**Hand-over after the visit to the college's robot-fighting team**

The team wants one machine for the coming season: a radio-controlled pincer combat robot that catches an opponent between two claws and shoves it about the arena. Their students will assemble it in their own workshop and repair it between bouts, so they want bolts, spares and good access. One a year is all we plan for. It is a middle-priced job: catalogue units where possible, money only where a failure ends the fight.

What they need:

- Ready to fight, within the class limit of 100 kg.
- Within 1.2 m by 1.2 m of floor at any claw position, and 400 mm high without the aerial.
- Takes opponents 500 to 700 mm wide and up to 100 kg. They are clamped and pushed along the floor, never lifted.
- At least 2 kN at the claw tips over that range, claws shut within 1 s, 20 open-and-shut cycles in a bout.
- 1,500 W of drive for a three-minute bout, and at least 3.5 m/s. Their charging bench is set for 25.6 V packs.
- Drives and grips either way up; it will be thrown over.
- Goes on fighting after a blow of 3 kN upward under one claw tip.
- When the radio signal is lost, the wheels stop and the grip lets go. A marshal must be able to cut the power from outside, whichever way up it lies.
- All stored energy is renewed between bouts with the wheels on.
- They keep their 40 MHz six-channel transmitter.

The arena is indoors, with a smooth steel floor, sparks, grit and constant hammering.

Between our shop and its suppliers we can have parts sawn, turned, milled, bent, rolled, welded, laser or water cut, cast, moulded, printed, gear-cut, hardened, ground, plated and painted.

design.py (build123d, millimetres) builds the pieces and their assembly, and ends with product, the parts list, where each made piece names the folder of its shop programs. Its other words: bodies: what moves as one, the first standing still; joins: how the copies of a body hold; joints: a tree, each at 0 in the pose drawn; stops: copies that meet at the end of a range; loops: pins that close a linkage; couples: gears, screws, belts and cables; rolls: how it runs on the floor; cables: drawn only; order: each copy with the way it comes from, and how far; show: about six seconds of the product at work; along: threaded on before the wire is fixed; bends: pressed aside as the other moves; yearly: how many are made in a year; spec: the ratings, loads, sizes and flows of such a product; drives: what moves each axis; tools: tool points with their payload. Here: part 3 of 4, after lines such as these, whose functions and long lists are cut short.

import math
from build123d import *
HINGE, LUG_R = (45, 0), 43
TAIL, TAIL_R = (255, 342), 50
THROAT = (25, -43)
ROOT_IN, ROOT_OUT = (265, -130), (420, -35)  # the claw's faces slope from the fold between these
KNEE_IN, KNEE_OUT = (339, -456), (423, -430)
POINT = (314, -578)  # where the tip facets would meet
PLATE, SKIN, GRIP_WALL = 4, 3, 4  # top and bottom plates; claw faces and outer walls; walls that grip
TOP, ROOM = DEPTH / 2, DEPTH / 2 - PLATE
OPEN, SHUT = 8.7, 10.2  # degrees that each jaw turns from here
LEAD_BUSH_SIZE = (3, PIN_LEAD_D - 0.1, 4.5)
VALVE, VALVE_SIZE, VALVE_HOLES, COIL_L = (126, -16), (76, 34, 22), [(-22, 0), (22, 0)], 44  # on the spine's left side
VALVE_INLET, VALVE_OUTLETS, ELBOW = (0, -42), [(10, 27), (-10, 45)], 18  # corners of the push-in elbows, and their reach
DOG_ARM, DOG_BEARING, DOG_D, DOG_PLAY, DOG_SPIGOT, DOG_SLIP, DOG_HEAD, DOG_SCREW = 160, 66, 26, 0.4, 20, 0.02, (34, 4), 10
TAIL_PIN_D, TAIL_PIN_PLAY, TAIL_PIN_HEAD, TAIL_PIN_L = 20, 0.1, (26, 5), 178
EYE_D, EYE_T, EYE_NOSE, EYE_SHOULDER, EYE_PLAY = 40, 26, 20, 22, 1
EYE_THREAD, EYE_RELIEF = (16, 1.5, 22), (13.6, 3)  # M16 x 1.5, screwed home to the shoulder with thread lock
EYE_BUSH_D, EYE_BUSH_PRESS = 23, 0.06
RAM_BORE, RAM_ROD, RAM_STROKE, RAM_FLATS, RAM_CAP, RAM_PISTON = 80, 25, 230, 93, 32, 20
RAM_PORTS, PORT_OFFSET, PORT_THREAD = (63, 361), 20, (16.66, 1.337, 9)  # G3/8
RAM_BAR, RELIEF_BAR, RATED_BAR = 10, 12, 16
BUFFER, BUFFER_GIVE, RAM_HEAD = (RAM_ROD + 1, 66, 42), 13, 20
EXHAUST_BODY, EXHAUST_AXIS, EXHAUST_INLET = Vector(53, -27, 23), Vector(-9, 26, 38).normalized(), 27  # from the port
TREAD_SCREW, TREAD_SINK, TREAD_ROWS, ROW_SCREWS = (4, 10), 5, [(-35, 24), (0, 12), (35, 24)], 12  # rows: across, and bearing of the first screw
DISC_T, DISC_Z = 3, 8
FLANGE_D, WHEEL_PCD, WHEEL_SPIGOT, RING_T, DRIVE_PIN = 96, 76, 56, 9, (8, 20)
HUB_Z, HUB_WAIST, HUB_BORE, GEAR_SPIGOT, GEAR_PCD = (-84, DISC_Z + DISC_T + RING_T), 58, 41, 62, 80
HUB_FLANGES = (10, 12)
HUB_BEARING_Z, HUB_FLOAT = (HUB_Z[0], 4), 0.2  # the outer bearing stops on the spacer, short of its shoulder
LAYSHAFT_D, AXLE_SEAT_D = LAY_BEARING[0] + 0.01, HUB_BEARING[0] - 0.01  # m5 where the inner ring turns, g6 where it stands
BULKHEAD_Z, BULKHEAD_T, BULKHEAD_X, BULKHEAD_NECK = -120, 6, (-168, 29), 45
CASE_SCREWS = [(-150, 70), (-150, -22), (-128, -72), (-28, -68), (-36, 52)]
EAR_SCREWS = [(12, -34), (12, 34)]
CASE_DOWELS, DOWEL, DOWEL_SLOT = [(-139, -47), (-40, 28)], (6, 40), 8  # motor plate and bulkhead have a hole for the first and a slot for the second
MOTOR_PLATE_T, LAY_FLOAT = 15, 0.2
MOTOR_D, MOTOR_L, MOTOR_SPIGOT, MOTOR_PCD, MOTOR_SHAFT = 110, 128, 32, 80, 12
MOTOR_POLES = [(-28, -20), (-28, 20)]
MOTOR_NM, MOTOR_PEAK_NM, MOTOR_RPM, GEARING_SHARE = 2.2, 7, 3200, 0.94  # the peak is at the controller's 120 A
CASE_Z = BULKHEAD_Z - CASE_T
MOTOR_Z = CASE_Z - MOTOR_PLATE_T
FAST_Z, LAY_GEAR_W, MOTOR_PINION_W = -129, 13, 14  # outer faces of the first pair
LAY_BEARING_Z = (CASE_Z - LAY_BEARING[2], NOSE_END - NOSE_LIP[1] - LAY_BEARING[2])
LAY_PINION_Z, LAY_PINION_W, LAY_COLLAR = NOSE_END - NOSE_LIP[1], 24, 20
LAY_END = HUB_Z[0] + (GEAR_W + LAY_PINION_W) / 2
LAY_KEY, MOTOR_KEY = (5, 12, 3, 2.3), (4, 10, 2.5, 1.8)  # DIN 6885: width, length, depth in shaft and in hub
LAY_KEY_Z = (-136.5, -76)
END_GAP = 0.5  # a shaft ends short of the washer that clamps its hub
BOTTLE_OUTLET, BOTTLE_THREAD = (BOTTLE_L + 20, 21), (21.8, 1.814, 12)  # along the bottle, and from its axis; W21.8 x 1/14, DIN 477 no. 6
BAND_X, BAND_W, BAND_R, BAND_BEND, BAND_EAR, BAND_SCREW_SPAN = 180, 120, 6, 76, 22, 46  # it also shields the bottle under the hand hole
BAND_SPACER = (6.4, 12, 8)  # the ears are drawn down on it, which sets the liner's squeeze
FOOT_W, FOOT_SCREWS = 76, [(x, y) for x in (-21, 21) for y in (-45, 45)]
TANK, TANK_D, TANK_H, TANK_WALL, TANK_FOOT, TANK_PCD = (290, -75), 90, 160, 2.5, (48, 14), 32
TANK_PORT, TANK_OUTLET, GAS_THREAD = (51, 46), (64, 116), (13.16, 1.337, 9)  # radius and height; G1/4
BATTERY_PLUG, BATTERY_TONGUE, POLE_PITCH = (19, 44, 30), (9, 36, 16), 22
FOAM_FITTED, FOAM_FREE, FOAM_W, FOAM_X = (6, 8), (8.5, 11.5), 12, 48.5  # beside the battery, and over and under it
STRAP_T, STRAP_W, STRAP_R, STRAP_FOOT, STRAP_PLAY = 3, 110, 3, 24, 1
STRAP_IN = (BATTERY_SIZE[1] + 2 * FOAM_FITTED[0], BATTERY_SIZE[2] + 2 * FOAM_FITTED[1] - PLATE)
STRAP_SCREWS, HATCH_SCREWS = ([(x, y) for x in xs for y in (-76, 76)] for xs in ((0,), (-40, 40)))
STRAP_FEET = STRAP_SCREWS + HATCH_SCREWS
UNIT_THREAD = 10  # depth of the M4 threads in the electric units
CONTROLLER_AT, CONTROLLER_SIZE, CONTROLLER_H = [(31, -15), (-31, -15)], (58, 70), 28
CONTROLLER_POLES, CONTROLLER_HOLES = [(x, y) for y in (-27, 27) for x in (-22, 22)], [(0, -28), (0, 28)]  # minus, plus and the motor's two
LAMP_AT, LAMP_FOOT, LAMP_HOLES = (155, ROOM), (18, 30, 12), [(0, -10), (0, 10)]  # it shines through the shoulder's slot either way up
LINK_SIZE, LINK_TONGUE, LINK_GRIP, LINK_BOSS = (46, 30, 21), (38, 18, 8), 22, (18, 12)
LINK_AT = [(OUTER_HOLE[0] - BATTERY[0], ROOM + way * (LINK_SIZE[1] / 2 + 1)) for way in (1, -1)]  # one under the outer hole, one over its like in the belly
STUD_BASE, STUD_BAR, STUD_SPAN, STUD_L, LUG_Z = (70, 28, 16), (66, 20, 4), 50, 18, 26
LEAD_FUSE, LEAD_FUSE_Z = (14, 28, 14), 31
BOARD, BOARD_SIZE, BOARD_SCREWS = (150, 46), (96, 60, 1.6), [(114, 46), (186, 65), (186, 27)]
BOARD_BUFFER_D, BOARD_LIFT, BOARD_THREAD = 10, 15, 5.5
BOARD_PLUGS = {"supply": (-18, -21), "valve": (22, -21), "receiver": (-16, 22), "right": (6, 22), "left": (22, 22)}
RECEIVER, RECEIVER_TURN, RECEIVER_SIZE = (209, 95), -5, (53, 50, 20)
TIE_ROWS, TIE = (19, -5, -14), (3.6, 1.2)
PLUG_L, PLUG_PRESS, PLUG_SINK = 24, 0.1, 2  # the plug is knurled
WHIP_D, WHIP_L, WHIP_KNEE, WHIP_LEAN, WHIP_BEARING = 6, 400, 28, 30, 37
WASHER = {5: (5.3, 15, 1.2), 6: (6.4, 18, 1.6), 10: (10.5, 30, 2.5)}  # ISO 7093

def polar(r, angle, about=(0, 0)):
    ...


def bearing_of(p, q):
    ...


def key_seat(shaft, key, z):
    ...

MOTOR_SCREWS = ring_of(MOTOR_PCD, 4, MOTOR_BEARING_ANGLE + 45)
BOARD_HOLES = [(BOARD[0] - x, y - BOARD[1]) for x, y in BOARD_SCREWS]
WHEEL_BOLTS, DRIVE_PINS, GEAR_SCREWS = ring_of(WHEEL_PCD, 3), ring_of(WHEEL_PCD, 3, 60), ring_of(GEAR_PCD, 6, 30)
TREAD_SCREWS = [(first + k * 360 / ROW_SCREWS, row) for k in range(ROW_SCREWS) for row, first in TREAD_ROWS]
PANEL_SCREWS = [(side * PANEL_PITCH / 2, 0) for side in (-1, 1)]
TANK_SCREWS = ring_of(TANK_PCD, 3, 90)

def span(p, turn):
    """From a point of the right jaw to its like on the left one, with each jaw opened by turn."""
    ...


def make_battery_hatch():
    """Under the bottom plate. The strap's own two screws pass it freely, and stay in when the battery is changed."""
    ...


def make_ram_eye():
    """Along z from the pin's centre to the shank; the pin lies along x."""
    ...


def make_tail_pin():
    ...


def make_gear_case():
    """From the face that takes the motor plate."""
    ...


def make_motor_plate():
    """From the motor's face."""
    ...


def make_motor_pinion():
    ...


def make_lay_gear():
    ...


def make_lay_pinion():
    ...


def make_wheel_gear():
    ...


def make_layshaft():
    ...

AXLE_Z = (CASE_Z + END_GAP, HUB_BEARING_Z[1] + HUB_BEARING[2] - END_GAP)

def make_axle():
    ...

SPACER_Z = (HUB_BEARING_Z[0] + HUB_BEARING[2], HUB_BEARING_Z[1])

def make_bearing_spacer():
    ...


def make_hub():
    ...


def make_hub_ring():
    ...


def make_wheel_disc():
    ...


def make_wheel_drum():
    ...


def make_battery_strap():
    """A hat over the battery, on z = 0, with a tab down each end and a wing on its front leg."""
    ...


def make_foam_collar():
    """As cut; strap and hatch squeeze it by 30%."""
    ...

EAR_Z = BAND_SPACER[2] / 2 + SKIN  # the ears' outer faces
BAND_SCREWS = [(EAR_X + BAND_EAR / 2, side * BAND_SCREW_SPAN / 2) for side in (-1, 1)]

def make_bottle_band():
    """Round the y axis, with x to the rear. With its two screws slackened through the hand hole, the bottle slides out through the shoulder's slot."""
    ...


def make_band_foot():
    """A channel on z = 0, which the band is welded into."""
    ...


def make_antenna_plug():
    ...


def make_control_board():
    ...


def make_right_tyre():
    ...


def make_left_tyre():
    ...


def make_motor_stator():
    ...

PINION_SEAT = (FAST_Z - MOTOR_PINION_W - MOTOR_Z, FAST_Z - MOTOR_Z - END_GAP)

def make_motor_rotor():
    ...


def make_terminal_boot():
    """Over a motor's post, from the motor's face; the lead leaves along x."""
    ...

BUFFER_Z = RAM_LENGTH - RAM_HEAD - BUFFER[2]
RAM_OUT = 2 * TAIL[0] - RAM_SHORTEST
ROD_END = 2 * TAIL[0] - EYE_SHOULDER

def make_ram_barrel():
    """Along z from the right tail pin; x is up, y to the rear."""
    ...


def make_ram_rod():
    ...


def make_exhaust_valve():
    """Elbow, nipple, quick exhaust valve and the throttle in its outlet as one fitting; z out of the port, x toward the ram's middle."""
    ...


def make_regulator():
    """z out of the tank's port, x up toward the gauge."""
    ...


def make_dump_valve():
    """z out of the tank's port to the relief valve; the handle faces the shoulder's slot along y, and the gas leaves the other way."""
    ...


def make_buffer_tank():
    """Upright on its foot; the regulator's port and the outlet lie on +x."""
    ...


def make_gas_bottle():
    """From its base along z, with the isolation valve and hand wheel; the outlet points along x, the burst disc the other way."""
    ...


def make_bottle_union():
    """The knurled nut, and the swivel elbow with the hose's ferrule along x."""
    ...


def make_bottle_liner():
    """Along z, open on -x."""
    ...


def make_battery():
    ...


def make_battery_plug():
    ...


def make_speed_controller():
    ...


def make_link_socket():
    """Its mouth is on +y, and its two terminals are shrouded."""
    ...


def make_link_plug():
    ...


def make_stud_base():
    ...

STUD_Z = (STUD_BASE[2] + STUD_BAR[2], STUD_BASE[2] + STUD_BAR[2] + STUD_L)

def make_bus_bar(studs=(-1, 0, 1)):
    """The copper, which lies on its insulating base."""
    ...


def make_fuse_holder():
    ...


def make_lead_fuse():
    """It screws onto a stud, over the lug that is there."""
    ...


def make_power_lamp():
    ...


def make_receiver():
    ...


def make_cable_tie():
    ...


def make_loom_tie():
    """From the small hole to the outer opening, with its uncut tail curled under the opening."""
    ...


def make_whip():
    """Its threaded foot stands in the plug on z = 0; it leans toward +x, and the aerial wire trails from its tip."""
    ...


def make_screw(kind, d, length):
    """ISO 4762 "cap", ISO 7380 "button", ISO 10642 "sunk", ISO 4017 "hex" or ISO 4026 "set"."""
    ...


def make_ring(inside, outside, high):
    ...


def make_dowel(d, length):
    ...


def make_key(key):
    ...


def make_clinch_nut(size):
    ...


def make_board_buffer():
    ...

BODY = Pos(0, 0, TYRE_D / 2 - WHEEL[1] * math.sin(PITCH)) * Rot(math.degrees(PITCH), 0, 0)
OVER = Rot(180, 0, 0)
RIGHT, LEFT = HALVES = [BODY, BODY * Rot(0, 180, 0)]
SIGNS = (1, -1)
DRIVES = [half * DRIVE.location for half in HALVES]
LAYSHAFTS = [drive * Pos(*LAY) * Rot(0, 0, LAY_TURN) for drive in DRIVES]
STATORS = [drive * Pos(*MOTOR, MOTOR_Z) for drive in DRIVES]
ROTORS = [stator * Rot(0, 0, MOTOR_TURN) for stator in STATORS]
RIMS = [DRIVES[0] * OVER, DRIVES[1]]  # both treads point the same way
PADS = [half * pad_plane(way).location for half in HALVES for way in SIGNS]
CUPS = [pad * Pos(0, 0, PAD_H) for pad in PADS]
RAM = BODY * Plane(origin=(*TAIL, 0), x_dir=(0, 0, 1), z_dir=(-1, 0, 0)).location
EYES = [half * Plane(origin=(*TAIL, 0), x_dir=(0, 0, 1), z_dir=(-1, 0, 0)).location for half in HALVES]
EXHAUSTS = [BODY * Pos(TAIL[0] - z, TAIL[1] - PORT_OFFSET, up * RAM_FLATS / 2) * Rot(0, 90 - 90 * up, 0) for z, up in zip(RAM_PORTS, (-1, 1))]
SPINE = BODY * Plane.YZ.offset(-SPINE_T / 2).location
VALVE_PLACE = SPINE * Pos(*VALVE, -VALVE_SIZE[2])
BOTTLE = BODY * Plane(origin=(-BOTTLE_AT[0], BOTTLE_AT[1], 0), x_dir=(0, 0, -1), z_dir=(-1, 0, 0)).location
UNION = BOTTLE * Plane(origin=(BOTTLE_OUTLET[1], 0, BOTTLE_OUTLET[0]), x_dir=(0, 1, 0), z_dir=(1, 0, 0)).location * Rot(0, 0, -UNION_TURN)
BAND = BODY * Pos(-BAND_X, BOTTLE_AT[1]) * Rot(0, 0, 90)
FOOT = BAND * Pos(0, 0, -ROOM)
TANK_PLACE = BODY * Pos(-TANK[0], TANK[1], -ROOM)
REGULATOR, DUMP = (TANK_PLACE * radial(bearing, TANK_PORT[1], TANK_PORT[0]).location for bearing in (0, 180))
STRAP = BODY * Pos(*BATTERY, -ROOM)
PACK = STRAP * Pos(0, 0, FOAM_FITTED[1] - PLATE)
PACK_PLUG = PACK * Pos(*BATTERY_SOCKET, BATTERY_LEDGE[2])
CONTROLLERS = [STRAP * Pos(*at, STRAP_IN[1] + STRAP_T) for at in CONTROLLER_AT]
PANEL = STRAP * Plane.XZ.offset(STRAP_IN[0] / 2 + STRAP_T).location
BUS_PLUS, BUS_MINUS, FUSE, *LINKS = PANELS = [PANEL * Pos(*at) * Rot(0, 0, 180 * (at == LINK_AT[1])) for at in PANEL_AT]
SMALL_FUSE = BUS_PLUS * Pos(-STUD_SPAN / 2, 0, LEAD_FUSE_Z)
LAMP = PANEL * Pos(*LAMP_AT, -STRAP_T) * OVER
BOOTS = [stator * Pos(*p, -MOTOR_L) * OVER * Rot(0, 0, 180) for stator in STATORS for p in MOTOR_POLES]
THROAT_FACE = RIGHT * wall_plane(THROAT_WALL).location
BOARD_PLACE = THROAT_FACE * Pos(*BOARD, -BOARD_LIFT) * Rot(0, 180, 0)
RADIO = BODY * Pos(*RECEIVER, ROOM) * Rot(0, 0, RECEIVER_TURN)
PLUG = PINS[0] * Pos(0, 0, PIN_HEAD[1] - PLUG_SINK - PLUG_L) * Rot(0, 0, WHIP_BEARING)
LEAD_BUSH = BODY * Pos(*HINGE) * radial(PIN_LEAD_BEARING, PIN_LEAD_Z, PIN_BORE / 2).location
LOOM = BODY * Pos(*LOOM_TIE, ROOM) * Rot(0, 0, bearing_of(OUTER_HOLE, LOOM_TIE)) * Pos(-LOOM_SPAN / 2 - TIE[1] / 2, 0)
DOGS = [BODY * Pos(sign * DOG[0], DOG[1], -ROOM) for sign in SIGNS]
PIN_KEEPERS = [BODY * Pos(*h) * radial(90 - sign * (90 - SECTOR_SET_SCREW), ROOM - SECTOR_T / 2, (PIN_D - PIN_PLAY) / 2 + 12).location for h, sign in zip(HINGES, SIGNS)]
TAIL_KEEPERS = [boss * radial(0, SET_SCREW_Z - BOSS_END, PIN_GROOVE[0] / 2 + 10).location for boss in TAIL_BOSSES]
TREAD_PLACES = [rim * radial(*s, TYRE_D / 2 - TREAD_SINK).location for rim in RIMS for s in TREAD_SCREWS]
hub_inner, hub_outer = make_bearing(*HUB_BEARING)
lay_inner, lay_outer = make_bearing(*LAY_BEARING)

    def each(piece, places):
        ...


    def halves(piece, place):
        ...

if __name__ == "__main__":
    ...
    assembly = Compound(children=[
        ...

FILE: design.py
        *each(make_ring(*WASHER[DOG_SCREW]), [dog * Pos(0, 0, -PLATE) * OVER for dog in DOGS]),  # Dog washer
        *each(make_screw("button", DOG_SCREW, 16), [dog * Pos(0, 0, -PLATE - WASHER[DOG_SCREW][2]) * OVER for dog in DOGS]),  # Dog screw, thread lock

        RAM * make_ram_barrel(),  # Ram barrel-1
        RAM * make_ram_rod(),  # Ram rod-1
        RAM * Pos(0, 0, BUFFER_Z) * make_ring(*BUFFER),  # Ram buffer-1
        *each(make_exhaust_valve(), EXHAUSTS),  # Quick exhaust valve
        *each(make_ram_eye(), EYES),  # Ram eye
        *halves(make_ring(TAIL_PIN_D, EYE_BUSH_D + EYE_BUSH_PRESS, EYE_T - 1), Pos(*TAIL, (1 - EYE_T) / 2)),  # Eye bush
        *halves(make_tail_pin(), Pos(*TAIL, TOP)),  # Tail pin
        *each(make_screw("set", 8, 10), TAIL_KEEPERS),  # Tail set screw, thread lock

        *each(make_gear_case(), [drive * Pos(0, 0, CASE_Z) for drive in DRIVES]),  # Gear case
        *each(make_motor_plate(), [drive * Pos(0, 0, MOTOR_Z) for drive in DRIVES]),  # Motor plate
        *each(make_dowel(*DOWEL), [drive * Pos(*p, BULKHEAD_Z + BULKHEAD_T - END_GAP - DOWEL[1]) for drive in DRIVES for p in CASE_DOWELS]),  # Case dowel
        *each(make_screw("cap", 6, 45), [drive * Pos(*p, MOTOR_Z) * OVER for drive in DRIVES for p in CASE_SCREWS]),  # Case screw, thread lock
        *each(make_screw("cap", 6, 30), [drive * Pos(*p, CASE_Z) * OVER for drive in DRIVES for p in EAR_SCREWS]),  # Ear screw, thread lock
        *each(make_motor_stator(), STATORS),  # Motor stator
        *each(make_motor_rotor(), ROTORS),  # Motor rotor
        *each(make_terminal_boot(), BOOTS),  # Terminal boot
        *each(make_screw("sunk", 6, 25), [stator * Pos(*p, MOTOR_PLATE_T) for stator in STATORS for p in MOTOR_SCREWS]),  # Motor screw, thread lock
        *each(make_key(MOTOR_KEY), [rotor * key_seat(MOTOR_SHAFT, MOTOR_KEY, sum(PINION_SEAT) / 2).location for rotor in ROTORS]),  # Motor key
        *each(make_motor_pinion(), [rotor * Pos(0, 0, PINION_SEAT[0]) for rotor in ROTORS]),  # Motor pinion
        *each(make_ring(*WASHER[5]), [rotor * Pos(0, 0, FAST_Z - MOTOR_Z) for rotor in ROTORS]),  # Motor washer
        *each(make_screw("button", 5, 12), [rotor * Pos(0, 0, FAST_Z - MOTOR_Z + WASHER[5][2]) for rotor in ROTORS]),  # Pinion screw, thread lock
        *each(make_layshaft(), LAYSHAFTS),  # Layshaft
        *each(lay_inner, [shaft * Pos(0, 0, z) for shaft in LAYSHAFTS for z in LAY_BEARING_Z]),  # Lay bearing inner
        *each(lay_outer, [shaft * Pos(0, 0, z) for shaft in LAYSHAFTS for z in LAY_BEARING_Z]),  # Lay bearing outer
        *each(make_key(LAY_KEY), [shaft * key_seat(LAYSHAFT_D, LAY_KEY, z).location for shaft in LAYSHAFTS for z in LAY_KEY_Z]),  # Lay key
        *each(make_lay_gear(), [shaft * Pos(0, 0, CASE_Z) for shaft in LAYSHAFTS]),  # Lay gear
        *each(make_lay_pinion(), [shaft * Pos(0, 0, LAY_PINION_Z) for shaft in LAYSHAFTS]),  # Lay pinion
        *each(make_ring(*WASHER[6]), [shaft * Pos(0, 0, LAY_END) for shaft in LAYSHAFTS]),  # Lay washer
        *each(make_screw("button", 6, 12), [shaft * Pos(0, 0, LAY_END + WASHER[6][2]) for shaft in LAYSHAFTS]),  # Lay screw, thread lock

        *each(make_axle(), DRIVES),  # Axle
        *each(make_ring(*WASHER[10]), [drive * at for drive in DRIVES for at in (Pos(0, 0, CASE_Z) * OVER, Pos(0, 0, AXLE_Z[1] + END_GAP))]),  # Axle washer
        *each(make_screw("button", 10, 20), [drive * at * Pos(0, 0, WASHER[10][2]) for drive in DRIVES for at in (Pos(0, 0, CASE_Z) * OVER, Pos(0, 0, AXLE_Z[1] + END_GAP))]),  # Axle screw, thread lock
        *each(hub_inner, [drive * Pos(0, 0, z) for drive in DRIVES for z in HUB_BEARING_Z]),  # Hub bearing inner
        *each(hub_outer, [drive * Pos(0, 0, z) for drive in DRIVES for z in HUB_BEARING_Z]),  # Hub bearing outer
        *each(make_bearing_spacer(), [drive * Pos(0, 0, SPACER_Z[0]) for drive in DRIVES]),  # Bearing spacer
        *each(make_hub(), DRIVES),  # Hub

        *each(make_wheel_gear(), [drive * Pos(0, 0, HUB_Z[0]) for drive in DRIVES]),  # Wheel gear
        *each(make_screw("sunk", 6, 30), [drive * Pos(*p, HUB_Z[0]) * OVER for drive in DRIVES for p in GEAR_SCREWS]),  # Gear screw, thread lock
        *each(make_dowel(*DRIVE_PIN), [drive * Pos(*p, DISC_Z - HUB_FLANGES[1]) for drive in DRIVES for p in DRIVE_PINS]),  # Drive pin
        *each(make_wheel_disc(), [drive * Pos(0, 0, DISC_Z) for drive in DRIVES]),  # Wheel disc
        *each(make_wheel_drum(), RIMS),  # Wheel drum
        RIMS[0] * make_right_tyre(),  # Right tyre-1
        RIMS[1] * make_left_tyre(),  # Left tyre-1
        *each(make_screw("button", *TREAD_SCREW), TREAD_PLACES),  # Tread screw, thread lock
        *each(make_hub_ring(), [drive * Pos(0, 0, DISC_Z + DISC_T) for drive in DRIVES]),  # Hub ring
        *each(make_screw("hex", 8, 25), [drive * Pos(*p, HUB_Z[1]) for drive in DRIVES for p in WHEEL_BOLTS]),  # Wheel bolt, thread lock

        BOTTLE * make_gas_bottle(),  # Gas bottle-1
        UNION * make_bottle_union(),  # Bottle union-1
        BAND * make_bottle_band(),  # Bottle band-1
        FOOT * make_band_foot(),  # Band foot-1
        BAND * Plane.XZ.offset(-BAND_W / 2).location * make_bottle_liner(),  # Bottle liner-1
        *each(make_clinch_nut(6), [*[BAND * Pos(*p, -EAR_Z) * OVER for p in BAND_SCREWS], *[FOOT * Pos(*p, SKIN) for p in FOOT_SCREWS]]),  # Band nut
        *each(make_ring(*BAND_SPACER), [BAND * Pos(*p, SKIN - EAR_Z) for p in BAND_SCREWS]),  # Band spacer
        *each(make_screw("cap", 6, 20), [BAND * Pos(*p, EAR_Z) for p in BAND_SCREWS]),  # Band screw, nylon patch
        *each(make_screw("button", 6, 12), [FOOT * Pos(*p, -PLATE) * OVER for p in FOOT_SCREWS]),  # Foot screw, thread lock
        TANK_PLACE * make_buffer_tank(),  # Buffer tank-1
        *each(make_screw("button", 6, 12), [TANK_PLACE * Pos(*p, -PLATE) * OVER for p in TANK_SCREWS]),  # Tank screw, thread lock
        REGULATOR * make_regulator(),  # Regulator-1
        DUMP * make_dump_valve(),  # Dump valve-1

        PACK * make_battery(),  # Battery-1
        PACK_PLUG * make_battery_plug(),  # Battery plug-1
        *each(make_foam_collar(), [STRAP * Pos(x - FOAM_W / 2, 0, (STRAP_IN[1] - PLATE) / 2) * Plane.YZ.location for x in (-FOAM_X, FOAM_X)]),  # Foam collar
        STRAP * make_battery_strap(),  # Battery strap-1
        *each(make_clinch_nut(5), [STRAP * Pos(*p, STRAP_T) for p in STRAP_FEET]),  # Strap nut
        *each(make_screw("button", 5, 10), [STRAP * Pos(*p, -PLATE) * OVER for p in STRAP_SCREWS]),  # Strap screw, thread lock
        STRAP * Pos(0, 0, -PLATE - SKIN) * make_battery_hatch(),  # Battery hatch-1
        *each(make_screw("button", 5, 12), [STRAP * Pos(*p, -PLATE - SKIN) * OVER for p in HATCH_SCREWS]),  # Hatch screw, nylon patch
        *each(make_speed_controller(), CONTROLLERS),  # Speed controller
        *each(make_screw("button", 4, 12), [at * Pos(*p, -STRAP_T) * OVER for at in CONTROLLERS for p in CONTROLLER_HOLES]),  # Controller screw, nylon patch
        *each(make_stud_base(), [BUS_PLUS, BUS_MINUS]),  # Stud base
        BUS_PLUS * make_bus_bar(),  # Plus bus bar-1
        BUS_MINUS * make_bus_bar(),  # Minus bus bar-1
        FUSE * make_fuse_holder(),  # Fuse holder-1
        SMALL_FUSE * make_lead_fuse(),  # Lead fuse-1
        *each(make_link_socket(), LINKS),  # Link socket
        *each(make_link_plug(), LINKS),  # Removable link
        *each(make_screw("button", 4, 12), [at * Pos(*p, -STRAP_T) * OVER for at in PANELS for p in PANEL_SCREWS]),  # Panel screw, nylon patch
        LAMP * make_power_lamp(),  # Power lamp-1
        *each(make_screw("button", 4, 12), [LAMP * Pos(*p, -STRAP_T) * OVER for p in LAMP_HOLES]),  # Lamp screw, nylon patch
        BOARD_PLACE * make_control_board(),  # Control board-1
        *each(make_board_buffer(), [THROAT_FACE * Pos(*p, -BOARD_LIFT) for p in BOARD_SCREWS]),  # Board buffer
        *each(make_screw("button", 4, 6), [BOARD_PLACE * Pos(*p, BOARD_SIZE[2]) for p in BOARD_HOLES]),  # Board screw, thread lock
        *each(make_screw("button", 4, 8), [THROAT_FACE * Pos(*p, GRIP_WALL) for p in BOARD_SCREWS]),  # Throat screw, thread lock
        RADIO * make_receiver(),  # Receiver-1
        *each(make_cable_tie(), [RADIO * Pos(0, row) * Rot(0, 0, 180 * (row > 0)) for row in TIE_ROWS]),  # Cable tie
        LOOM * make_loom_tie(),  # Loom tie-1
        LEAD_BUSH * make_ring(*LEAD_BUSH_SIZE),  # Lead bush-1
        PLUG * make_antenna_plug(),  # Antenna plug-1
        PLUG * make_whip(),  # Antenna-1
    ])


# ================================================================ product
def spot(place, *p):
    return list((place * Pos(*p)).position)


def way(place, *v):
    return list((place * Pos(*v)).position - place.position)


def titled(name):
    """Every screw is locked against shaking: by a nylon patch where it is undone between bouts, or goes into a plastic unit, which thread lock would crack."""
    lock = "nylon patch" if name in ("Band screw", "Hatch screw", "Controller screw", "Panel screw", "Lamp screw") else "thread lock"
    return f"{name}, {lock}" if name.endswith(("screw", "bolt")) else name


def numbers(name, first, last):
    return [f"{titled(name)}-{k}" for k in range(first, last + 1)]


def of(side, *names, each=1):
    """That half's copies (0 right, 1 left) of pieces that both halves have."""
    return [copy for name in names for copy in numbers(name, side * each + 1, (side + 1) * each)]


def one(side, name):
    return of(side, name)[0]


def put(copies, place=None, source=None, travel=0, **more):
    step = {"put": [copies] if isinstance(copies, str) else copies, **more}
    return {**step, "from": way(place, *source), "travel": travel} if place else step


def made(name, material, finish, **more):
    return {name: {"folder": name.lower().replace(" ", "_"), "material": material, "finish": finish, **more}}


def tapped(d, pitch, start, end, male=False):
    return {"male": male, "d": d, "pitch": pitch, "from": list(start), "to": list(end)}


def tapped_base(d, pitch, depth, points):
    return [tapped(d, pitch, (*p, 0), (*p, depth)) for p in points]


UP, DOWN = (0, 0, 1), (0, 0, -1)
SIDES, JAWS = ("right", "left"), ("right jaw", "left jaw")
BLUE, SILVER, BLACK = "#2b559c paint", "#c4c8cc paint", "black paint"
WEAR, S355, ALLOY, ALU = "wear steel 450 HB", "structural steel S355", "alloy steel 42CrMo4", "aluminium 6061-T6"
MOTOR_NAME = f"permanent-magnet DC motor 24 V 750 W, {MOTOR_NM} N m at {MOTOR_RPM} rpm, with suppression capacitors"
RAM_NAME = f"double-acting pneumatic cylinder, {RAM_BORE} mm bore, {RAM_STROKE} mm stroke, {RAM_ROD} mm rod, {RATED_BAR} bar, seals for -40 C, with a polyurethane buffer in its head; piston, rod, ends and fixings proved by its maker for 35 kN"
BALL_NAME = "flanged ball transfer unit, solid steel housing, 30 mm ball, at least 3 kN"
BUS_NAME = "insulated three-stud bus bar 250 A"
LINK_NAME = "removable link, two-pole 250 A connector with wire loop (emergency stop)"
BATTERY_NAME = "LiFePO4 battery pack 25.6 V 10 Ah, 280 A continuous, with protection board, thermistor and a keyed, latching plug"

MADE = {
    (WEAR, BLUE): ["Right top plate", "Left top plate", "Right bottom plate", "Left bottom plate", "Right throat wall", "Left throat wall", "Shoulder wall", "Tail wall", "Battery hatch"],
    (WEAR, BLACK): ["Wheel disc", "Stop link"],
    (WEAR, SILVER): ["Right claw face", "Left claw face", "Lower claw face", "Right claw inner wall", "Left claw inner wall", "Claw outer wall", "Tip inner facet", "Tip outer facet"],
    (S355, BLUE): ["Tail shelf", "Right drive bulkhead", "Left drive bulkhead", "Right doubler", "Left doubler", "Lower doubler", "Tail boss"],
    (S355, SILVER): ["Root rib", "Neck rib", "Ball pad", "Tail collar"],
    (S355, BLACK): ["Wheel drum", "Bottle band", "Band foot"],
    (S355, "#94685c paint"): ["Round cover"],
    (S355, "zinc steel"): ["Bearing spacer"],
    (ALLOY, "zinc steel"): ["Hinge pin", "Tail pin", "Ram eye"],
    (ALLOY, "steel"): ["Axle", "Layshaft", "Motor pinion", "Lay gear", "Lay pinion"],
    (ALLOY, "blackened steel"): ["Wheel gear", "Right sector", "Left sector", "Stop dog"],
    ("aluminium 7075-T6", "aluminium"): ["Keel", "Top link"],
    (ALU, "aluminium"): ["Post", "Spine", "Gear case", "Motor plate", "Hub ring"],
    (ALU, BLACK): ["Hub"],
    ("aluminium 5052-H32", "aluminium"): ["Deck", "Battery strap"],
    ("phosphor bronze", "bronze"): ["Hinge bush"],
    ("acetal (POM)", "white plastic"): ["Antenna plug"],
    ("foam", "dark grey foam"): ["Foam collar"],
    ("FR4", "green"): ["Control board"],
}
STANDARD = {
    "ISO10642 M6x25": ["Keel screw", "Motor screw"], "ISO10642 M6x30": ["Link screw", "Gear screw"],
    "ISO10642 M5x16": ["Deck screw", "Sector screw"], "ISO10642 M5x12": ["Ball cup screw"], "ISO10642 M4x8": ["Cover screw"],
    "ISO4762 M4x30": ["Valve screw"], "ISO4762 M6x20": ["Band screw"], "ISO4762 M6x45": ["Case screw"], "ISO4762 M6x30": ["Ear screw"], "ISO4017 M8x25": ["Wheel bolt"],
    "ISO4026 M5x12": ["Hinge set screw"], "ISO4026 M8x10": ["Tail set screw"],
    "ISO7380 M10x20": ["Axle screw"], "ISO7380 M10x16": ["Dog screw"], "ISO7380 M6x12": ["Lay screw", "Foot screw", "Tank screw"],
    "ISO7380 M5x12": ["Pinion screw", "Hatch screw"], "ISO7380 M5x10": ["Strap screw"],
    "ISO7380 M4x12": ["Controller screw", "Panel screw", "Lamp screw"], "ISO7380 M4x10": ["Tread screw"], "ISO7380 M4x8": ["Throat screw"], "ISO7380 M4x6": ["Board screw"],
    "CLINCH M5": ["Strap nut"], "CLINCH M6": ["Band nut"], "RIVET 4x4": ["Plate rivet"],
    "ISO2338 6x40": ["Case dowel"], "ISO2338 8x20": ["Drive pin"], "ISO2338 10x30": ["Keel dowel"], "ISO2338 10x35": ["Link dowel"],
    "BEARING 6202": ["Lay bearing inner", "Lay bearing outer"], "BEARING 6005": ["Hub bearing inner", "Hub bearing outer"],  # both sealed, 2RS
}


def unit(name, material, finish, grams=None, **more):
    return {"bought": name, "material": material, "finish": finish, **({"grams": grams} if grams else {}), **more}


PORTS = [tapped(*PORT_THREAD[:2], (up * RAM_FLATS / 2, -PORT_OFFSET, z), (up * (RAM_FLATS / 2 - PORT_THREAD[2] - 3), -PORT_OFFSET, z)) for z, up in zip(RAM_PORTS, (-1, 1))]
NIPPLE = [tapped(*GAS_THREAD[:2], (0, 0, 0), (0, 0, -GAS_THREAD[2]), True)]
TANK_PORTS = [tapped(*GAS_THREAD[:2], (side * TANK_PORT[0], 0, TANK_PORT[1]), (side * (TANK_D / 2 - TANK_WALL), 0, TANK_PORT[1])) for side in (-1, 1)]
UNITS = {
    "Motor stator": unit(MOTOR_NAME, "steel", BLACK, 2400, threads=tapped_base(6, 1, -14, MOTOR_SCREWS)),
    "Motor rotor": unit(MOTOR_NAME, "steel", "steel", 1400, threads=[tapped(5, 0.8, (0, 0, PINION_SEAT[1]), (0, 0, PINION_SEAT[1] - 14))]),
    "Ram barrel": unit(RAM_NAME, "aluminium", "#7d8385 paint", 4000, threads=[tapped(*EYE_THREAD[:2], (0, 0, EYE_SHOULDER), (0, 0, EYE_SHOULDER + EYE_THREAD[2] + 4)), *PORTS]),
    "Ram rod": unit(RAM_NAME, "steel", "chrome", 1600, threads=[tapped(*EYE_THREAD[:2], (0, 0, ROD_END), (0, 0, ROD_END - EYE_THREAD[2] - 4))]),
    "Ram buffer": unit(RAM_NAME, "TPU", "#c9772b rubber", 100),
    "Quick exhaust valve": unit(f"quick exhaust valve with outlet throttle, {RATED_BAR} bar, on swivel elbow, G3/8, 6 mm push-in", "brass", "nickel", 170,
                                threads=[tapped(*PORT_THREAD[:2], (0, 0, 0), (0, 0, -PORT_THREAD[2]), True)]),
    "Solenoid valve": unit(f"5/3 solenoid valve, two coils 24 V 3 W, {RATED_BAR} bar, seals for -40 C; sprung to the middle, where it shuts the inlet and vents both outlets", "aluminium", "aluminium", 340),
    "Regulator": unit(f"pressure regulator for liquid CO2, inlet 200 bar, set to {RAM_BAR} bar, with gauge, G1/4", "brass", "brass", 480, threads=NIPPLE),
    "Dump valve": unit(f"hand dump valve {RATED_BAR} bar with {RELIEF_BAR} bar relief valve, G1/4", "brass", "nickel", 210, threads=NIPPLE),
    "Buffer tank": unit(f"buffer tank 0.75 l, {RATED_BAR} bar, two ports G1/4 and 8 mm push-in", "steel", BLACK, threads=[*TANK_PORTS, *tapped_base(6, 1, UNIT_THREAD, TANK_SCREWS)]),
    "Gas bottle": unit("CO2 bottle 1.1 kg, filled, tested to 250 bar, with isolation valve, 190 bar burst disc and swivelling anti-siphon tube", "aluminium", "#55595b paint", 3300,
                       threads=[tapped(*BOTTLE_THREAD[:2], *[(BOTTLE_OUTLET[1] + reach, 0, BOTTLE_OUTLET[0]) for reach in (0, BOTTLE_THREAD[2])], True)]),
    "Bottle union": unit("hand-tight bottle union W21.8 with swivel elbow, on braided hose, 200 bar", "brass", "nickel", threads=[tapped(*BOTTLE_THREAD[:2], (0, 0, 0), (0, 0, BOTTLE_THREAD[2]))]),
    "Bottle liner": unit("fine-ribbed rubber matting 3 x 120 x 340", "rubber EPDM", "black rubber"),
    "Band spacer": unit("spacer sleeve 6.4 x 12 x 8", "steel", "zinc steel"),
    "Pin sleeve": unit("rubber hose 30 x 38, cut to length", "rubber EPDM", "black rubber"),
    "Cable grommet": unit("grommet 26 x 30 x 12", "rubber EPDM", "black rubber"),
    "Terminal boot": unit("insulating boot for an M8 post", "rubber EPDM", "black rubber"),
    "Right tyre": unit("motorcycle tyre tread, herringbone pattern, as a band 350 x 128", "rubber NR", "#454443 rubber", 1350),
    "Left tyre": unit("motorcycle tyre tread, swept pattern, as a band 350 x 128", "rubber NR", "#454443 rubber", 1350),
    "Ball cup": unit(BALL_NAME, "steel", "zinc steel", 300),
    "Support ball": unit(BALL_NAME, "steel", "chrome", 110),
    "Battery": unit(BATTERY_NAME, "ABS", "dark grey plastic", 3100),
    "Battery plug": unit(BATTERY_NAME, "PA6", "black plastic", 70),
    "Speed controller": unit("reversing speed controller 24 V 120 A with guarded fan", "ABS", "black plastic", 200, threads=tapped_base(4, 0.7, UNIT_THREAD, CONTROLLER_HOLES)),
    "Plus bus bar": unit(BUS_NAME, "copper", "copper", threads=[tapped(8, 1.25, *[(-STUD_SPAN / 2, 0, z) for z in STUD_Z], True)]),  # the stud of the lead fuse
    "Minus bus bar": unit(BUS_NAME, "copper", "copper"),
    "Stud base": unit(BUS_NAME, "PA6", "black plastic", 35, threads=tapped_base(4, 0.7, UNIT_THREAD, PANEL_SCREWS)),
    "Fuse holder": unit("bolt-down fuse holder with 200 A fuse", "PA6", "black plastic", 95, threads=tapped_base(4, 0.7, UNIT_THREAD, PANEL_SCREWS)),
    "Lead fuse": unit("stud-mounted fuse holder M8 with 3 A blade fuse, 32 V", "PA6", "black plastic", 20, threads=tapped_base(8, 1.25, UNIT_THREAD, [(0, 0)])),
    "Link socket": unit(LINK_NAME, "PC", "dark grey plastic", 80, threads=tapped_base(4, 0.7, UNIT_THREAD, PANEL_SCREWS)),
    "Removable link": unit(LINK_NAME, "PC", "#b9b6a8 plastic", 95),
    "Power lamp": unit("indicator lamp 24 V 0.5 W, amber LED", "PC", "#e8a020 plastic", 10, threads=tapped_base(4, 0.7, UNIT_THREAD, LAMP_HOLES)),
    "Receiver": unit("40 MHz six-channel radio receiver 5 V with failsafe, padded", "ABS", "black plastic", 45),
    "Antenna": unit("whip antenna 40 MHz, 400 long, M6 foot, with trailing wire", "PA6", "black plastic", 14, threads=[tapped(WHIP_D, 1, (0, 0, PLUG_L), (0, 0, 0), True)]),
    "Lead bush": unit("insulating cable bush 3 x 5.9 x 4.5", "PA6", "black plastic"),
    "Loom tie": unit("cable tie 3.6 x 200", "PA6", "white plastic", flexible=True),
    "Cable tie": unit("cable tie 3.6 x 200", "PA6", "white plastic", flexible=True),
    "Board buffer": unit("rubber vibration mount 10 x 15, steel inserts M4 at both ends", "rubber NR", "black rubber", 4,
                         threads=[tapped(4, 0.7, (0, 0, z), (0, 0, z + way * BOARD_THREAD)) for z, way in ((0, 1), (BOARD_LIFT, -1))]),
    "Eye bush": unit("wrapped plain bearing bush 20 x 23 x 25, ISO 3547", "bronze", "bronze"),
    "Circlip": unit("circlip DIN 471 30 x 1.5", "spring steel", "blackened steel", flexible=True),
    "Hinge shim": unit("shim ring DIN 988 30 x 42 x 1", "steel", "steel"),
    "Motor key": unit("parallel key DIN 6885 A 4 x 4 x 10", "steel", "steel"),
    "Lay key": unit("parallel key DIN 6885 A 5 x 5 x 12", "steel", "steel"),
    "Motor washer": unit("large washer ISO 7093 5", "steel", "zinc steel"),
    "Lay washer": unit("large washer ISO 7093 6", "steel", "zinc steel"),
    "Axle washer": unit("large washer ISO 7093 10", "steel", "zinc steel"),
    "Dog washer": unit("large washer ISO 7093 10", "steel", "zinc steel"),
}
PIECES = {**{k: v for look, names in MADE.items() for name in names for k, v in made(name, *look).items()},
          **{titled(name): {"bought": size} for size, names in STANDARD.items() for name in names}, **UNITS}
for name, finish in (("Tread screw", "zinc steel"), ("Deck screw", "zinc steel"), ("Throat screw", "zinc steel"), ("Sector screw", BLUE)):
    PIECES[titled(name)]["finish"] = finish
PIECES["Ram eye"]["threads"] = [tapped(*EYE_THREAD[:2], (0, 0, EYE_SHOULDER + EYE_RELIEF[1]), (0, 0, EYE_SHOULDER + EYE_THREAD[2]), True)]

THROATS, GRIPS, BULKHEADS, SECTOR_NAMES, TYRES = ([f"{side} {name}-1" for side in ("Right", "Left")] for name in ("throat wall", "claw inner wall", "drive bulkhead", "sector", "tyre"))


def layers(s):
    """Plate, claw face, doubler, shelf, pad and sleeve of a shell's top, and of its belly."""
    side = SIDES[s].title()
    turned = [pair[::SIGNS[s]] for pair in (of(s, "Tail shelf", each=2), of(s, "Ball pad", each=2), of(s, "Tail boss", "Tail collar"))]
    return list(zip((f"{side} top plate-1", f"{side} bottom plate-1"), (f"{side} claw face-1", one(s, "Lower claw face")), (f"{side} doubler-1", one(s, "Lower doubler")), *turned))


def claw_walls(s):
    return [GRIPS[s], *of(s, "Tip inner facet", "Tip outer facet", "Claw outer wall")]


def shell(s):
    top, belly = layers(s)
    return [*top, *belly, THROATS[s], BULKHEADS[s], *claw_walls(s), *of(s, "Shoulder wall", "Tail wall", "Root rib", "Neck rib")]


def welds(s):
    walls = [THROATS[s], *claw_walls(s), *of(s, "Shoulder wall", "Tail wall")]
    seams = list(zip(walls, walls[1:]))
    for plate, face, doubler, shelf, pad, boss in layers(s):
        seams += [(plate, other) for other in (face, doubler, boss, THROATS[s], BULKHEADS[s], *of(s, "Shoulder wall", "Tail wall"))]
        seams += [(face, other) for other in (pad, *claw_walls(s))]
        seams += [(shelf, boss), (shelf, one(s, "Tail wall"))]
    seams += [(rib, other) for rib in of(s, "Root rib", "Neck rib") for other in (GRIPS[s], *of(s, "Lower claw face", "Claw outer wall"))]
    return [[a, b, "weld"] for a, b in [*seams, of(s, "Wheel disc", "Wheel drum")]]


def presses(s):
    """The layshaft's gears are keyed as well."""
    pairs = [of(s, "Eye bush", "Ram eye"), of(s, "Lay gear", "Layshaft"), of(s, "Lay pinion", "Layshaft"), *zip(of(s, "Hinge bush", each=2), ("Keel-1", "Top link-1")),
             *[(dowel, "Post-1") for dowel in of(s, "Keel dowel", "Link dowel")]]
    for name, each, holder in (("Lay bearing inner", 2, "Layshaft"), ("Hub bearing outer", 2, "Hub"), ("Case dowel", 2, "Gear case"), ("Drive pin", 3, "Hub"), ("Terminal boot", 2, "Motor stator")):
        pairs += [(copy, one(s, holder)) for copy in of(s, name, each=each)]
    return [[a, b, "press"] for a, b in pairs]


CLINCHED = [[nut, sheet, "press"] for sheet, nuts in (("Battery strap-1", numbers("Strap nut", 1, 6)), ("Bottle band-1", numbers("Band nut", 1, 2)), ("Band foot-1", numbers("Band nut", 3, 6))) for nut in nuts]
BUS_BARS = ["Plus bus bar-1", "Minus bus bar-1"]
ELECTRICS = [*of(0, "Round cover", "Control board", "Receiver", "Antenna plug", "Antenna", "Lead bush", "Loom tie", "Battery", "Battery plug", "Battery strap", "Battery hatch", "Fuse holder", "Lead fuse", "Power lamp"),
             *BUS_BARS, *of(0, "Cover screw", "Stud base", "Link socket", "Speed controller", "Foam collar", "Strap screw", "Lamp screw", each=2),
             *of(0, "Board buffer", "Board screw", "Throat screw", "Cable tie", each=3), *of(0, "Hatch screw", "Controller screw", each=4), *of(0, "Strap nut", each=6), *of(0, "Panel screw", each=10)]
GAS = [*of(0, "Gas bottle", "Bottle union", "Bottle band", "Band foot", "Bottle liner", "Buffer tank", "Regulator", "Dump valve"),
       *of(0, "Band screw", "Band spacer", "Plate rivet", each=2), *of(0, "Tank screw", each=3), *of(0, "Foot screw", each=4), *of(0, "Band nut", each=6)]


def jaw_body(s):
    return [*shell(s), SECTOR_NAMES[s], *(ELECTRICS, GAS)[s], *of(s, "Case screw", each=5), *of(s, "Ball cup screw", "Motor screw", each=4), *of(s, "Hinge shim", each=3),
            *of(s, "Ball cup", "Sector screw", "Case dowel", "Ear screw", "Lay bearing outer", "Axle washer", "Axle screw", "Hub bearing inner", "Terminal boot", each=2),
            *of(s, "Hinge pin", "Circlip", "Hinge set screw", "Stop dog", "Dog washer", "Dog screw", "Tail pin", "Tail set screw", "Gear case", "Motor plate", "Motor stator", "Axle", "Bearing spacer")]


def turning_bodies(s):
    return {f"{SIDES[s]} wheel": [TYRES[s], *of(s, "Hub", "Wheel gear", "Wheel disc", "Wheel drum", "Hub ring"), *of(s, "Hub bearing outer", each=2), *of(s, "Gear screw", each=6),
                                  *of(s, "Drive pin", "Wheel bolt", each=3), *of(s, "Tread screw", each=len(TREAD_SCREWS))],
            f"{SIDES[s]} layshaft": [*of(s, "Layshaft", "Lay gear", "Lay pinion", "Lay washer", "Lay screw"), *of(s, "Lay bearing inner", "Lay key", each=2)],
            f"{SIDES[s]} rotor": of(s, "Motor rotor", "Motor key", "Motor pinion", "Motor washer", "Pinion screw")}


LINK_NAMES = ("upper power link", "lower power link")
BALL_NAMES = ("right upper ball", "right lower ball", "left lower ball", "left upper ball")


def joint(name, on, place, axis, kind="hinge", moves=None, **more):
    return {"name": name, "type": kind, "on": on, "moves": moves or name, "at": spot(place), "axis": way(place, *axis), **more}


RAM_RANGE = [round(span(TAIL, turn) - span(TAIL, 0), 1) for turn in (OPEN, -SHUT)]
RAM_BITE = RAM_STROKE - BUFFER_GIVE - RAM_OUT  # the piston meets its buffer
RAM_NEWTONS = round(RAM_BAR / 10 * math.pi * RAM_BORE**2 / 4, -2)  # as it shuts the jaws; it opens them with a tenth less
GRIP = polar(20, bearing_of(POINT, KNEE_IN), POINT)
TIP_NEWTONS = round(RAM_NEWTONS * TAIL[1] / -GRIP[1], -2)


def shell_steps(s):
    """Built up on the belly, whose notches take the walls' tabs."""
    (top, top_face, top_doubler, top_shelf, _, top_sleeve), (belly, belly_face, belly_doubler, belly_shelf, _, belly_sleeve) = layers(s)
    walls = (BULKHEADS[s], one(s, "Shoulder wall"), THROATS[s], *claw_walls(s), *of(s, "Root rib", "Neck rib"))
    return [put(belly), *[put(copy, BODY, UP, 220) for copy in (belly_face, one(s, "Tail wall"), belly_shelf)], put(belly_sleeve, BODY, DOWN, 120),
            *[put(copy, BODY, UP, 220) for copy in (*walls, top_shelf, top, top_face, top_sleeve)],
            put(top_doubler, BODY, UP, 30), put(belly_doubler, BODY, DOWN, 30), *[put(f"Ball pad-{k + 1}", PADS[k], UP, 30) for k in (2 * s, 2 * s + 1)]]


def gearbox_steps(s):
    drive, shaft, rotor = DRIVES[s], LAYSHAFTS[s], ROTORS[s]
    inner, outer = zip(of(s, "Lay bearing inner", each=2), of(s, "Lay bearing outer", each=2))
    keys, washers, screws = (of(s, name, each=2) for name in ("Lay key", "Axle washer", "Axle screw"))
    return [
        {"group": f"{SIDES[s]} motor", "steps": [
            put(of(s, "Motor stator", "Motor rotor")), put(of(s, "Terminal boot", each=2), drive, DOWN, 20), put(one(s, "Motor key"), rotor, (1, 0, 0), 15),
            *[put(copy, drive, UP, 45) for copy in of(s, "Motor pinion", "Motor washer", "Pinion screw", "Motor plate")], put(of(s, "Motor screw", each=4), drive, UP, 45)]},
        {"group": f"{SIDES[s]} lay gear", "steps": [
            put(one(s, "Layshaft")), put(keys[0], shaft, (1, 0, 0), 15), put(one(s, "Lay gear"), drive, DOWN, 40), put(list(inner), drive, DOWN, 20), put(list(outer), drive, UP, 50)]},
        {"group": f"{SIDES[s]} gearbox", "steps": [
            put(one(s, "Gear case")), put(of(s, "Case dowel", each=2), drive, DOWN, 40), put(f"@{SIDES[s]} lay gear", drive, DOWN, 100), put(f"@{SIDES[s]} motor", drive, DOWN, 40),
            put(keys[1], shaft, (1, 0, 0), 8), *[put(copy, drive, UP, 40) for copy in of(s, "Lay pinion", "Lay washer", "Lay screw")],
            put(one(s, "Axle"), drive, UP, 100), put(washers[0], drive, DOWN, 10), put(screws[0], drive, DOWN, 30)]}]


STRAP_STEPS = [
    put("Battery strap-1"), put(numbers("Strap nut", 1, 6), STRAP, UP, 10), put(numbers("Speed controller", 1, 2), STRAP, UP, 20), put(numbers("Controller screw", 1, 4), STRAP, DOWN, 20),
    *[put(copies, PANEL, UP, 30) for copies in (*[[one(k, "Stud base"), bar] for k, bar in enumerate(BUS_BARS)], "Fuse holder-1", numbers("Link socket", 1, 2), "Lead fuse-1")],
    put(numbers("Panel screw", 1, 10), PANEL, DOWN, 20), put("Power lamp-1", LAMP, UP, 30), put(numbers("Lamp screw", 1, 2), LAMP, DOWN, 20)]
BAND_STEPS = [
    put("Band foot-1"), put(numbers("Band nut", 3, 6), BAND, UP, 50), put("Bottle band-1", BAND, UP, 40), put(numbers("Band nut", 1, 2), BAND, DOWN, 10),
    put("Bottle liner-1", BAND, (0, 1, 0), 130), put(numbers("Band spacer", 1, 2), BAND, (-1, 0, 0), 25), put(numbers("Band screw", 1, 2), BAND, UP, 30)]
TANK_STEPS = [put("Buffer tank-1"), put("Regulator-1", REGULATOR, UP, 20), put("Dump valve-1", DUMP, UP, 20)]
PACK_STEPS = [put(["Battery-1", "Battery plug-1"]), put("Foam collar-1", STRAP, (1, 0, 0), 150), put("Foam collar-2", STRAP, (1, 0, 0), 50)]
UNION_PATH = [(0, 0, -14), (0, -29, 0), (0, 0, 12), (-47, 0, 0), (-70, 70, 0), (-90, 0, 0)]  # off its thread, round the valve and out by the slot
# Between bouts these steps are undone and done again, with the wheels on.
PIT_STEPS = [
    put("@padded battery", STRAP, DOWN, 130), put("Battery hatch-1", STRAP, DOWN, 20), put(numbers("Hatch screw", 1, 4), STRAP, DOWN, 20),
    put("Gas bottle-1", BOTTLE, UP, 420), put("Bottle union-1", path=[way(BODY, *move) for move in UNION_PATH]),
    *[put(one(k, "Removable link"), LINKS[k], (0, 1, 0), 110) for k in (1, 0)]]


def jaw_steps(s):
    """All that goes into a shell through its open inner side."""
    half, drive = HALVES[s], DRIVES[s]
    along_throat = (*polar(1, bearing_of(ROOT_IN, THROAT)), 0)
    electrics = [put("@board", THROAT_FACE, (-1, 0, -0.2), 260), put(numbers("Throat screw", 1, 3), THROAT_FACE, UP, 20),
                 put("@strap", half, along_throat, 440), put(numbers("Strap screw", 1, 2), BODY, DOWN, 20),
                 put("Receiver-1", half, (-1, 0, 0), 220), put([*numbers("Cable tie", 1, 3), "Loom tie-1"], in_place="tied")]
    gas = [put(numbers("Plate rivet", 1, 2), BODY, UP, 15), put("@tank", half, along_throat, 460), put(numbers("Tank screw", 1, 3), BODY, DOWN, 20),
           put("@band", half, along_throat, 320), put(numbers("Foot screw", 1, 4), BODY, DOWN, 20)]
    return {"group": f"{SIDES[s]} jaw", "steps": [
        put(f"@{SIDES[s]} shell"), *(electrics, gas)[s],
        put(f"@{SIDES[s]} gearbox", drive, DOWN, 420), put(of(s, "Case screw", each=5), drive, DOWN, 60), put(of(s, "Ear screw", each=2), drive, DOWN, 40),
        put(SECTOR_NAMES[s], half, (-1, 0, 0), 80), put(of(s, "Sector screw", each=2), BODY, UP, 25)]}


def hinge_steps(s):
    head_shim, upper_shim, lower_shim = of(s, "Hinge shim", each=3)
    return [put(upper_shim, BODY, (SIGNS[s], 0, 0), 60), put(f"@{SIDES[s]} jaw", HALVES[s], (1, 0, 0), 260), put(head_shim, BODY, UP, 10), put(("@bushed pin", "Hinge pin-2")[s], BODY, UP, 220),
            put(lower_shim, BODY, DOWN, 10), put(one(s, "Circlip"), BODY, DOWN, 10), put(one(s, "Hinge set screw"), PIN_KEEPERS[s], UP, 220)]


def dog_steps(s):
    return [put(one(s, "Stop dog"), path=[way(BODY, 0, 0, 11), way(BODY, -SIGNS[s] * 60, 0, 0), way(BODY, 0, 70, 0), way(BODY, 0, 0, -60)]),
            put(one(s, "Dog washer"), BODY, DOWN, 10), put(one(s, "Dog screw"), BODY, DOWN, 30)]


def tail_pin_steps(s):
    return [put(one(s, "Tail pin"), HALVES[s], UP, 200), put(one(s, "Tail set screw"), TAIL_KEEPERS[s], UP, 20)]


def wheel_steps(s):
    drive, count = DRIVES[s], len(TREAD_SCREWS)
    inner, outer = zip(of(s, "Hub bearing inner", each=2), of(s, "Hub bearing outer", each=2))
    return [
        {"group": f"{SIDES[s]} hub", "steps": [
            put(one(s, "Hub")), put(of(s, "Drive pin", each=3), drive, UP, 30), put(list(inner), drive, DOWN, 20), put(one(s, "Bearing spacer"), drive, UP, 110), put(list(outer), drive, UP, 30),
            put(one(s, "Wheel gear"), drive, DOWN, 30), put(of(s, "Gear screw", each=6), drive, DOWN, 40)]},
        {"group": f"{SIDES[s]} rim", "steps": [
            put(one(s, "Wheel drum")), put(one(s, "Wheel disc"), drive, UP, 70), put(TYRES[s], drive, UP, 140),
            *[put(copy, place, UP, 20) for copy, place in zip(of(s, "Tread screw", each=count), TREAD_PLACES[s * count:])]]},
        put(f"@{SIDES[s]} hub", drive, UP, 120), put(of(s, "Axle washer", each=2)[1], drive, UP, 15), put(of(s, "Axle screw", each=2)[1], drive, UP, 35),
        put(f"@{SIDES[s]} rim", drive, UP, 120), put(one(s, "Hub ring"), drive, UP, 25), put(of(s, "Wheel bolt", each=3), drive, UP, 40)]


ORDER = [
    *[{"group": f"{SIDES[s]} shell", "steps": shell_steps(s)} for s in (0, 1)],
    {"group": "board", "steps": [put("Control board-1"), put(numbers("Board buffer", 1, 3), BOARD_PLACE, DOWN, 20), put(numbers("Board screw", 1, 3), BOARD_PLACE, UP, 20)]},
    *[{"group": name, "steps": steps} for name, steps in (("strap", STRAP_STEPS), ("band", BAND_STEPS), ("tank", TANK_STEPS), ("padded battery", PACK_STEPS))],
    *[step for s in (0, 1) for step in (*gearbox_steps(s), jaw_steps(s))],
    {"group": "ram", "steps": [put(["Ram barrel-1", "Ram rod-1", "Ram buffer-1"]), *[put(one(s, "Ram eye"), EYES[s], DOWN, 40) for s in (0, 1)],
                               put(of(0, "Eye bush", each=2), BODY, UP, 40), *[put(one(s, "Quick exhaust valve"), EXHAUSTS[s], UP, 30) for s in (0, 1)]]},
    {"group": "bushed pin", "steps": [put("Hinge pin-1"), put("Lead bush-1", LEAD_BUSH, UP, 15)]},
    {"group": "top link", "steps": [put("Top link-1"), put(["Hinge bush-2", "Hinge bush-4"], BODY, UP, 20)]},
    {"group": "post", "steps": [put("Post-1"), put(numbers("Keel dowel", 1, 2), BODY, DOWN, 25), put(numbers("Link dowel", 1, 2), BODY, UP, 25)]},
    put("Keel-1"), put(["Hinge bush-1", "Hinge bush-3"], BODY, DOWN, 20), put("@post", BODY, UP, 20), put("Spine-1", BODY, UP, 20), put(numbers("Keel screw", 1, 6), BODY, DOWN, 35),
    put("Cable grommet-1", SPINE, UP, 30), put("Solenoid valve-1", SPINE, DOWN, 30), put(numbers("Valve screw", 1, 2), SPINE, DOWN, 40), put("Pin sleeve-1", BODY, UP, 20),
    put("Deck-1", BODY, UP, 20), put(numbers("Deck screw", 1, 2), BODY, UP, 25), put("@top link", BODY, UP, 20), put(numbers("Link screw", 1, 4), BODY, UP, 40),
    *hinge_steps(0), put("Stop link-1", BODY, (-1, 0, 0), 300), *dog_steps(0), put("@ram", BODY, (-1, 0, 0), 200), *tail_pin_steps(0),
    *hinge_steps(1), *dog_steps(1), *tail_pin_steps(1), *wheel_steps(0), *wheel_steps(1),
    *[step for k, cup in enumerate(CUPS) for step in (put(of(k, "Ball cup", "Support ball"), cup, UP, 30), put(of(k, "Ball cup screw", each=2), cup, UP, 20))],
    put("Round cover-1", BODY, UP, 10), put(numbers("Cover screw", 1, 2), BODY, UP, 15), put("Antenna plug-1", BODY, UP, 35), put("Antenna-1", BODY, UP, 35),
    *PIT_STEPS,
]


def outlet(body, place, at, heading):
    """A cable's end on a piece, and the way in which it leaves."""
    return [body, spot(place, *at), way(place, *heading)]


def lug(place, post, z, bearing, reach=4, body=JAWS[0]):
    """A ring terminal on a post."""
    return outlet(body, place, (*polar(reach, bearing, post), z), (*polar(1, bearing), 0))


def battery_lead(side):
    return outlet(JAWS[0], PACK_PLUG, (0, side * POLE_PITCH / 2, BATTERY_PLUG[2]), UP)

def stud_lug(place, row, bearing):
    return lug(place, (row * STUD_SPAN / 2, 0), LUG_Z, bearing)


def link_lug(k, side, bearing):
    """side: -1 for the inner terminal; the bearing is taken on the panel."""
    return lug(PANEL, (LINK_AT[k][0] + side * POLE_PITCH / 2, LINK_AT[k][1]), LUG_Z, bearing, LINK_BOSS[0] / 2)


def controller_lug(s, pole, bearing):
    return lug(CONTROLLERS[s], CONTROLLER_POLES[pole], CONTROLLER_H + 4.5, bearing)


def motor_lug(s, pole):
    return lug(STATORS[s], MOTOR_POLES[pole], -MOTOR_L - 6, 180, body=JAWS[s])


def fused_lead(side):
    return outlet(JAWS[0], SMALL_FUSE, (side * LEAD_FUSE[0] / 2, -LEAD_FUSE[1] / 2, LEAD_FUSE[2] - 3), (side, 0, 0))


def lamp_lead(side):
    return outlet(JAWS[0], LAMP, (-LAMP_FOOT[0] / 2, side * 3, 7), (-1, 0, 0))


def signal_socket(s):
    return outlet(JAWS[0], CONTROLLERS[s], (0, -CONTROLLER_SIZE[1] / 2, CONTROLLER_H / 2), (0, -1, 0))


def board_plug(name, aside=0):
    return outlet(JAWS[0], BOARD_PLACE, (BOARD_PLUGS[name][0] + aside, BOARD_PLUGS[name][1], BOARD_SIZE[2]), UP)


def receiver_lead(x):
    return outlet(JAWS[0], RADIO, (x, -RECEIVER_SIZE[1] / 2, -RECEIVER_SIZE[2] / 2), (0, -1, 0))


def valve_port(corner, way):
    return outlet("frame", VALVE_PLACE, (corner[0] + way * ELBOW, corner[1], VALVE_SIZE[2] / 2), (way, 0, 0))


def exhaust_inlet(k):
    return outlet("barrel", EXHAUSTS[k], EXHAUST_BODY - EXHAUST_AXIS * EXHAUST_INLET, -EXHAUST_AXIS)


def cable(d, finish, start, end, *via):
    """From one outlet to another, through points of the body; what lies between the hinges moves with the frame."""
    places = [Vector(start[1]), *[Vector(spot(BODY, *p)) for p in via], Vector(end[1])]
    bodies = [start[0] if start[0] == end[0] else "frame" if abs(x) < HINGE[0] else JAWS[x < 0] for x, _, _ in via[:-1]] + [end[0]]
    headings = [((b - a).normalized() + (c - b).normalized()).normalized() for a, b, c in zip(places, places[1:], places[2:])]
    middle = [[body, list(p), list(heading)] for body, p, heading in zip(bodies, places[1:], headings)]
    return {"d": d, "finish": finish, "through": [start, *middle, [*end[:2], [-v for v in end[2]]]]}


MINUS, PLUS = 0, 1
RED, DARK, SIGNAL, HOSE = "#b3261e rubber", "black rubber", "#c9772b plastic", "#d9d6c8 plastic"

# Rails
#   25.6 V, 140 A in a push and 240 A peak: one pack of 10 Ah and 280 A, 200 A fuse, two 250 A links in series (the stop: one is free whichever way up the robot lies),
#   250 A bus bars; 25 mm2. A bout at 1500 W takes 3 Ah. The pack's leads are long enough for it to be unplugged under the open hatch.
#   25.6 V, 0.3 A: 3 A fuse on the plus bar's stud, 0.5 mm2 to the control board and to the power lamp.
#   5 V, 0.1 A: the board's regulator, for its mixer and the receiver.
#   CO2: bottle at 60 bar, union, braided hose, regulator to 10 bar, buffer tank (where any liquid boils off) with dump and 12 bar relief valve,
#   5/3 valve, quick exhaust valves, ram. All before the regulator's seat bears the burst disc's 190 bar, all behind it 16 bar.
#   A cycle takes 42 g, so a fill gives 26; the throttles of the exhaust valves set the jaws' speed.
# Loads
#   Each motor (39 A rated, 70 A as its tyre slips, 120 A peak): its 120 A speed controller, 10 mm2; pulses from the board by a three-core lead.
#   Valve coils (24 V, 3 W, one at a time): a MOSFET and a diode each on the board, by a four-core lead whose plug fits no other socket. Without current or signal the valve
#   shuts off the tank and vents both ends of the ram, so the jaws go slack where they stand.
#   To disarm: radio off, pull a link, then through the left shoulder's slot shut the bottle and open the dump valve. To arm, the other way round.
#   Receiver: six-core lead to the board, aerial lead through the right hinge pin.
#   There are no brakes, encoders or sensors; the controllers' fans run from their own supply poles.
CABLES = [
    cable(10, RED, battery_lead(1), stud_lug(FUSE, -1, 180), (106, 22, 28), (66, 26, 30), (43, 26, -5), (68, 12, -56), (124, -37, -52), (170, -51, -40)),  # battery to fuse
    cable(10, RED, stud_lug(FUSE, 1, 29), link_lug(1, -1, 209)),  # fuse to lower link
    cable(10, RED, link_lug(1, 1, 90), link_lug(0, 1, -90)),  # link to link
    cable(10, RED, link_lug(0, -1, 210), stud_lug(BUS_PLUS, 1, 30)),  # upper link to plus bar
    cable(10, DARK, battery_lead(-1), stud_lug(BUS_MINUS, -1, 190), (104, -4, 40), (63, -16, 44), (42, -30, 12), (58, -43, -20), (90, -51, -27)),  # battery to minus bar
    cable(7, RED, stud_lug(BUS_PLUS, 0, 90), controller_lug(0, PLUS, -90), (243, -50, 35), (243, -34, 59)),  # right controller
    cable(7, DARK, stud_lug(BUS_MINUS, 1, 90), controller_lug(0, MINUS, -90), (197, -49, 34), (199, -32, 59)),
    cable(7, RED, stud_lug(BUS_PLUS, -1, 110), controller_lug(1, PLUS, -90), (204, -56, 34), (188, -42, 59)),  # left controller
    cable(7, DARK, stud_lug(BUS_MINUS, 0, 110), controller_lug(1, MINUS, -80), (156, -47, 35), (144, -31, 59)),
    cable(7, RED, controller_lug(0, 2, 130), motor_lug(0, 1), (169, 76, 63), (119, 105, 51), (94, 137, 45)),  # right motor
    cable(7, DARK, controller_lug(0, 3, 110), motor_lug(0, 0), (219, 86, 59), (171, 109, 38), (104, 124, 10)),
    cable(7, RED, controller_lug(1, 2, 175), motor_lug(1, 0), (94, 57, 56), (49, 67, 30), (0, 66, 31), (-38, 71, 40), (-80, 94, 35), (-88, 139, 2)),  # left motor
    cable(7, DARK, controller_lug(1, 3, 135), motor_lug(1, 1), (140, 83, 58), (95, 91, 28), (51, 73, 18), (0, 61, 21), (-34, 65, 10), (-68, 97, -33), (-85, 131, -43)),
    cable(2.4, RED, fused_lead(-1), board_plug("supply", 2), (195, -65, -10), (189, -58, 9), (190, -66, 21)),  # board supply
    cable(2.4, DARK, stud_lug(BUS_MINUS, 1, 140), board_plug("supply", -2), (185, -52, 16), (187, -60, 27)),
    cable(2.4, RED, fused_lead(1), lamp_lead(1), (250, -70, -5), (274, -62, 26), (280, -28, 33), (295, -14, 11), (315, -15, -1)),  # lamp
    cable(2.4, DARK, stud_lug(BUS_MINUS, 1, 45), lamp_lead(-1), (220, -45, 20), (260, -36, 32), (285, -21, 33), (311, -15, 9)),
    cable(4, SIGNAL, receiver_lead(0), board_plug("receiver"), (200, 46, 83), (192, 19, 83), (191, -19, 76), (192, -50, 68)),  # receiver
    cable(3, SIGNAL, board_plug("right"), signal_socket(0), (180, -55, 72), (204, -46, 70), (219, -31, 53)),  # controllers' pulses
    cable(3, SIGNAL, board_plug("left"), signal_socket(1), (157, -49, 63), (159, -30, 52)),
    cable(4, DARK, board_plug("valve"), outlet("frame", VALVE_PLACE, (-VALVE_SIZE[0] / 2 - 8, VALVE_SIZE[1] / 2 - 0.5, VALVE_SIZE[2] / 2), (0, 1, 0)),
          (150, -41, 30), (129, -18, 54), (84, 5, 61), (44, 57, 38), (0, 60, 28), (-15, 73, 19)),  # valve coils
    cable(1.5, DARK, receiver_lead(-18), outlet(JAWS[0], PLUG, (0, 0, 0), DOWN),
          (170, 58, 82), (120, 48, 78), (90, 34, 54), (64, 16, 45), (53, 6.7, 45), (45, 0, 55)),  # aerial
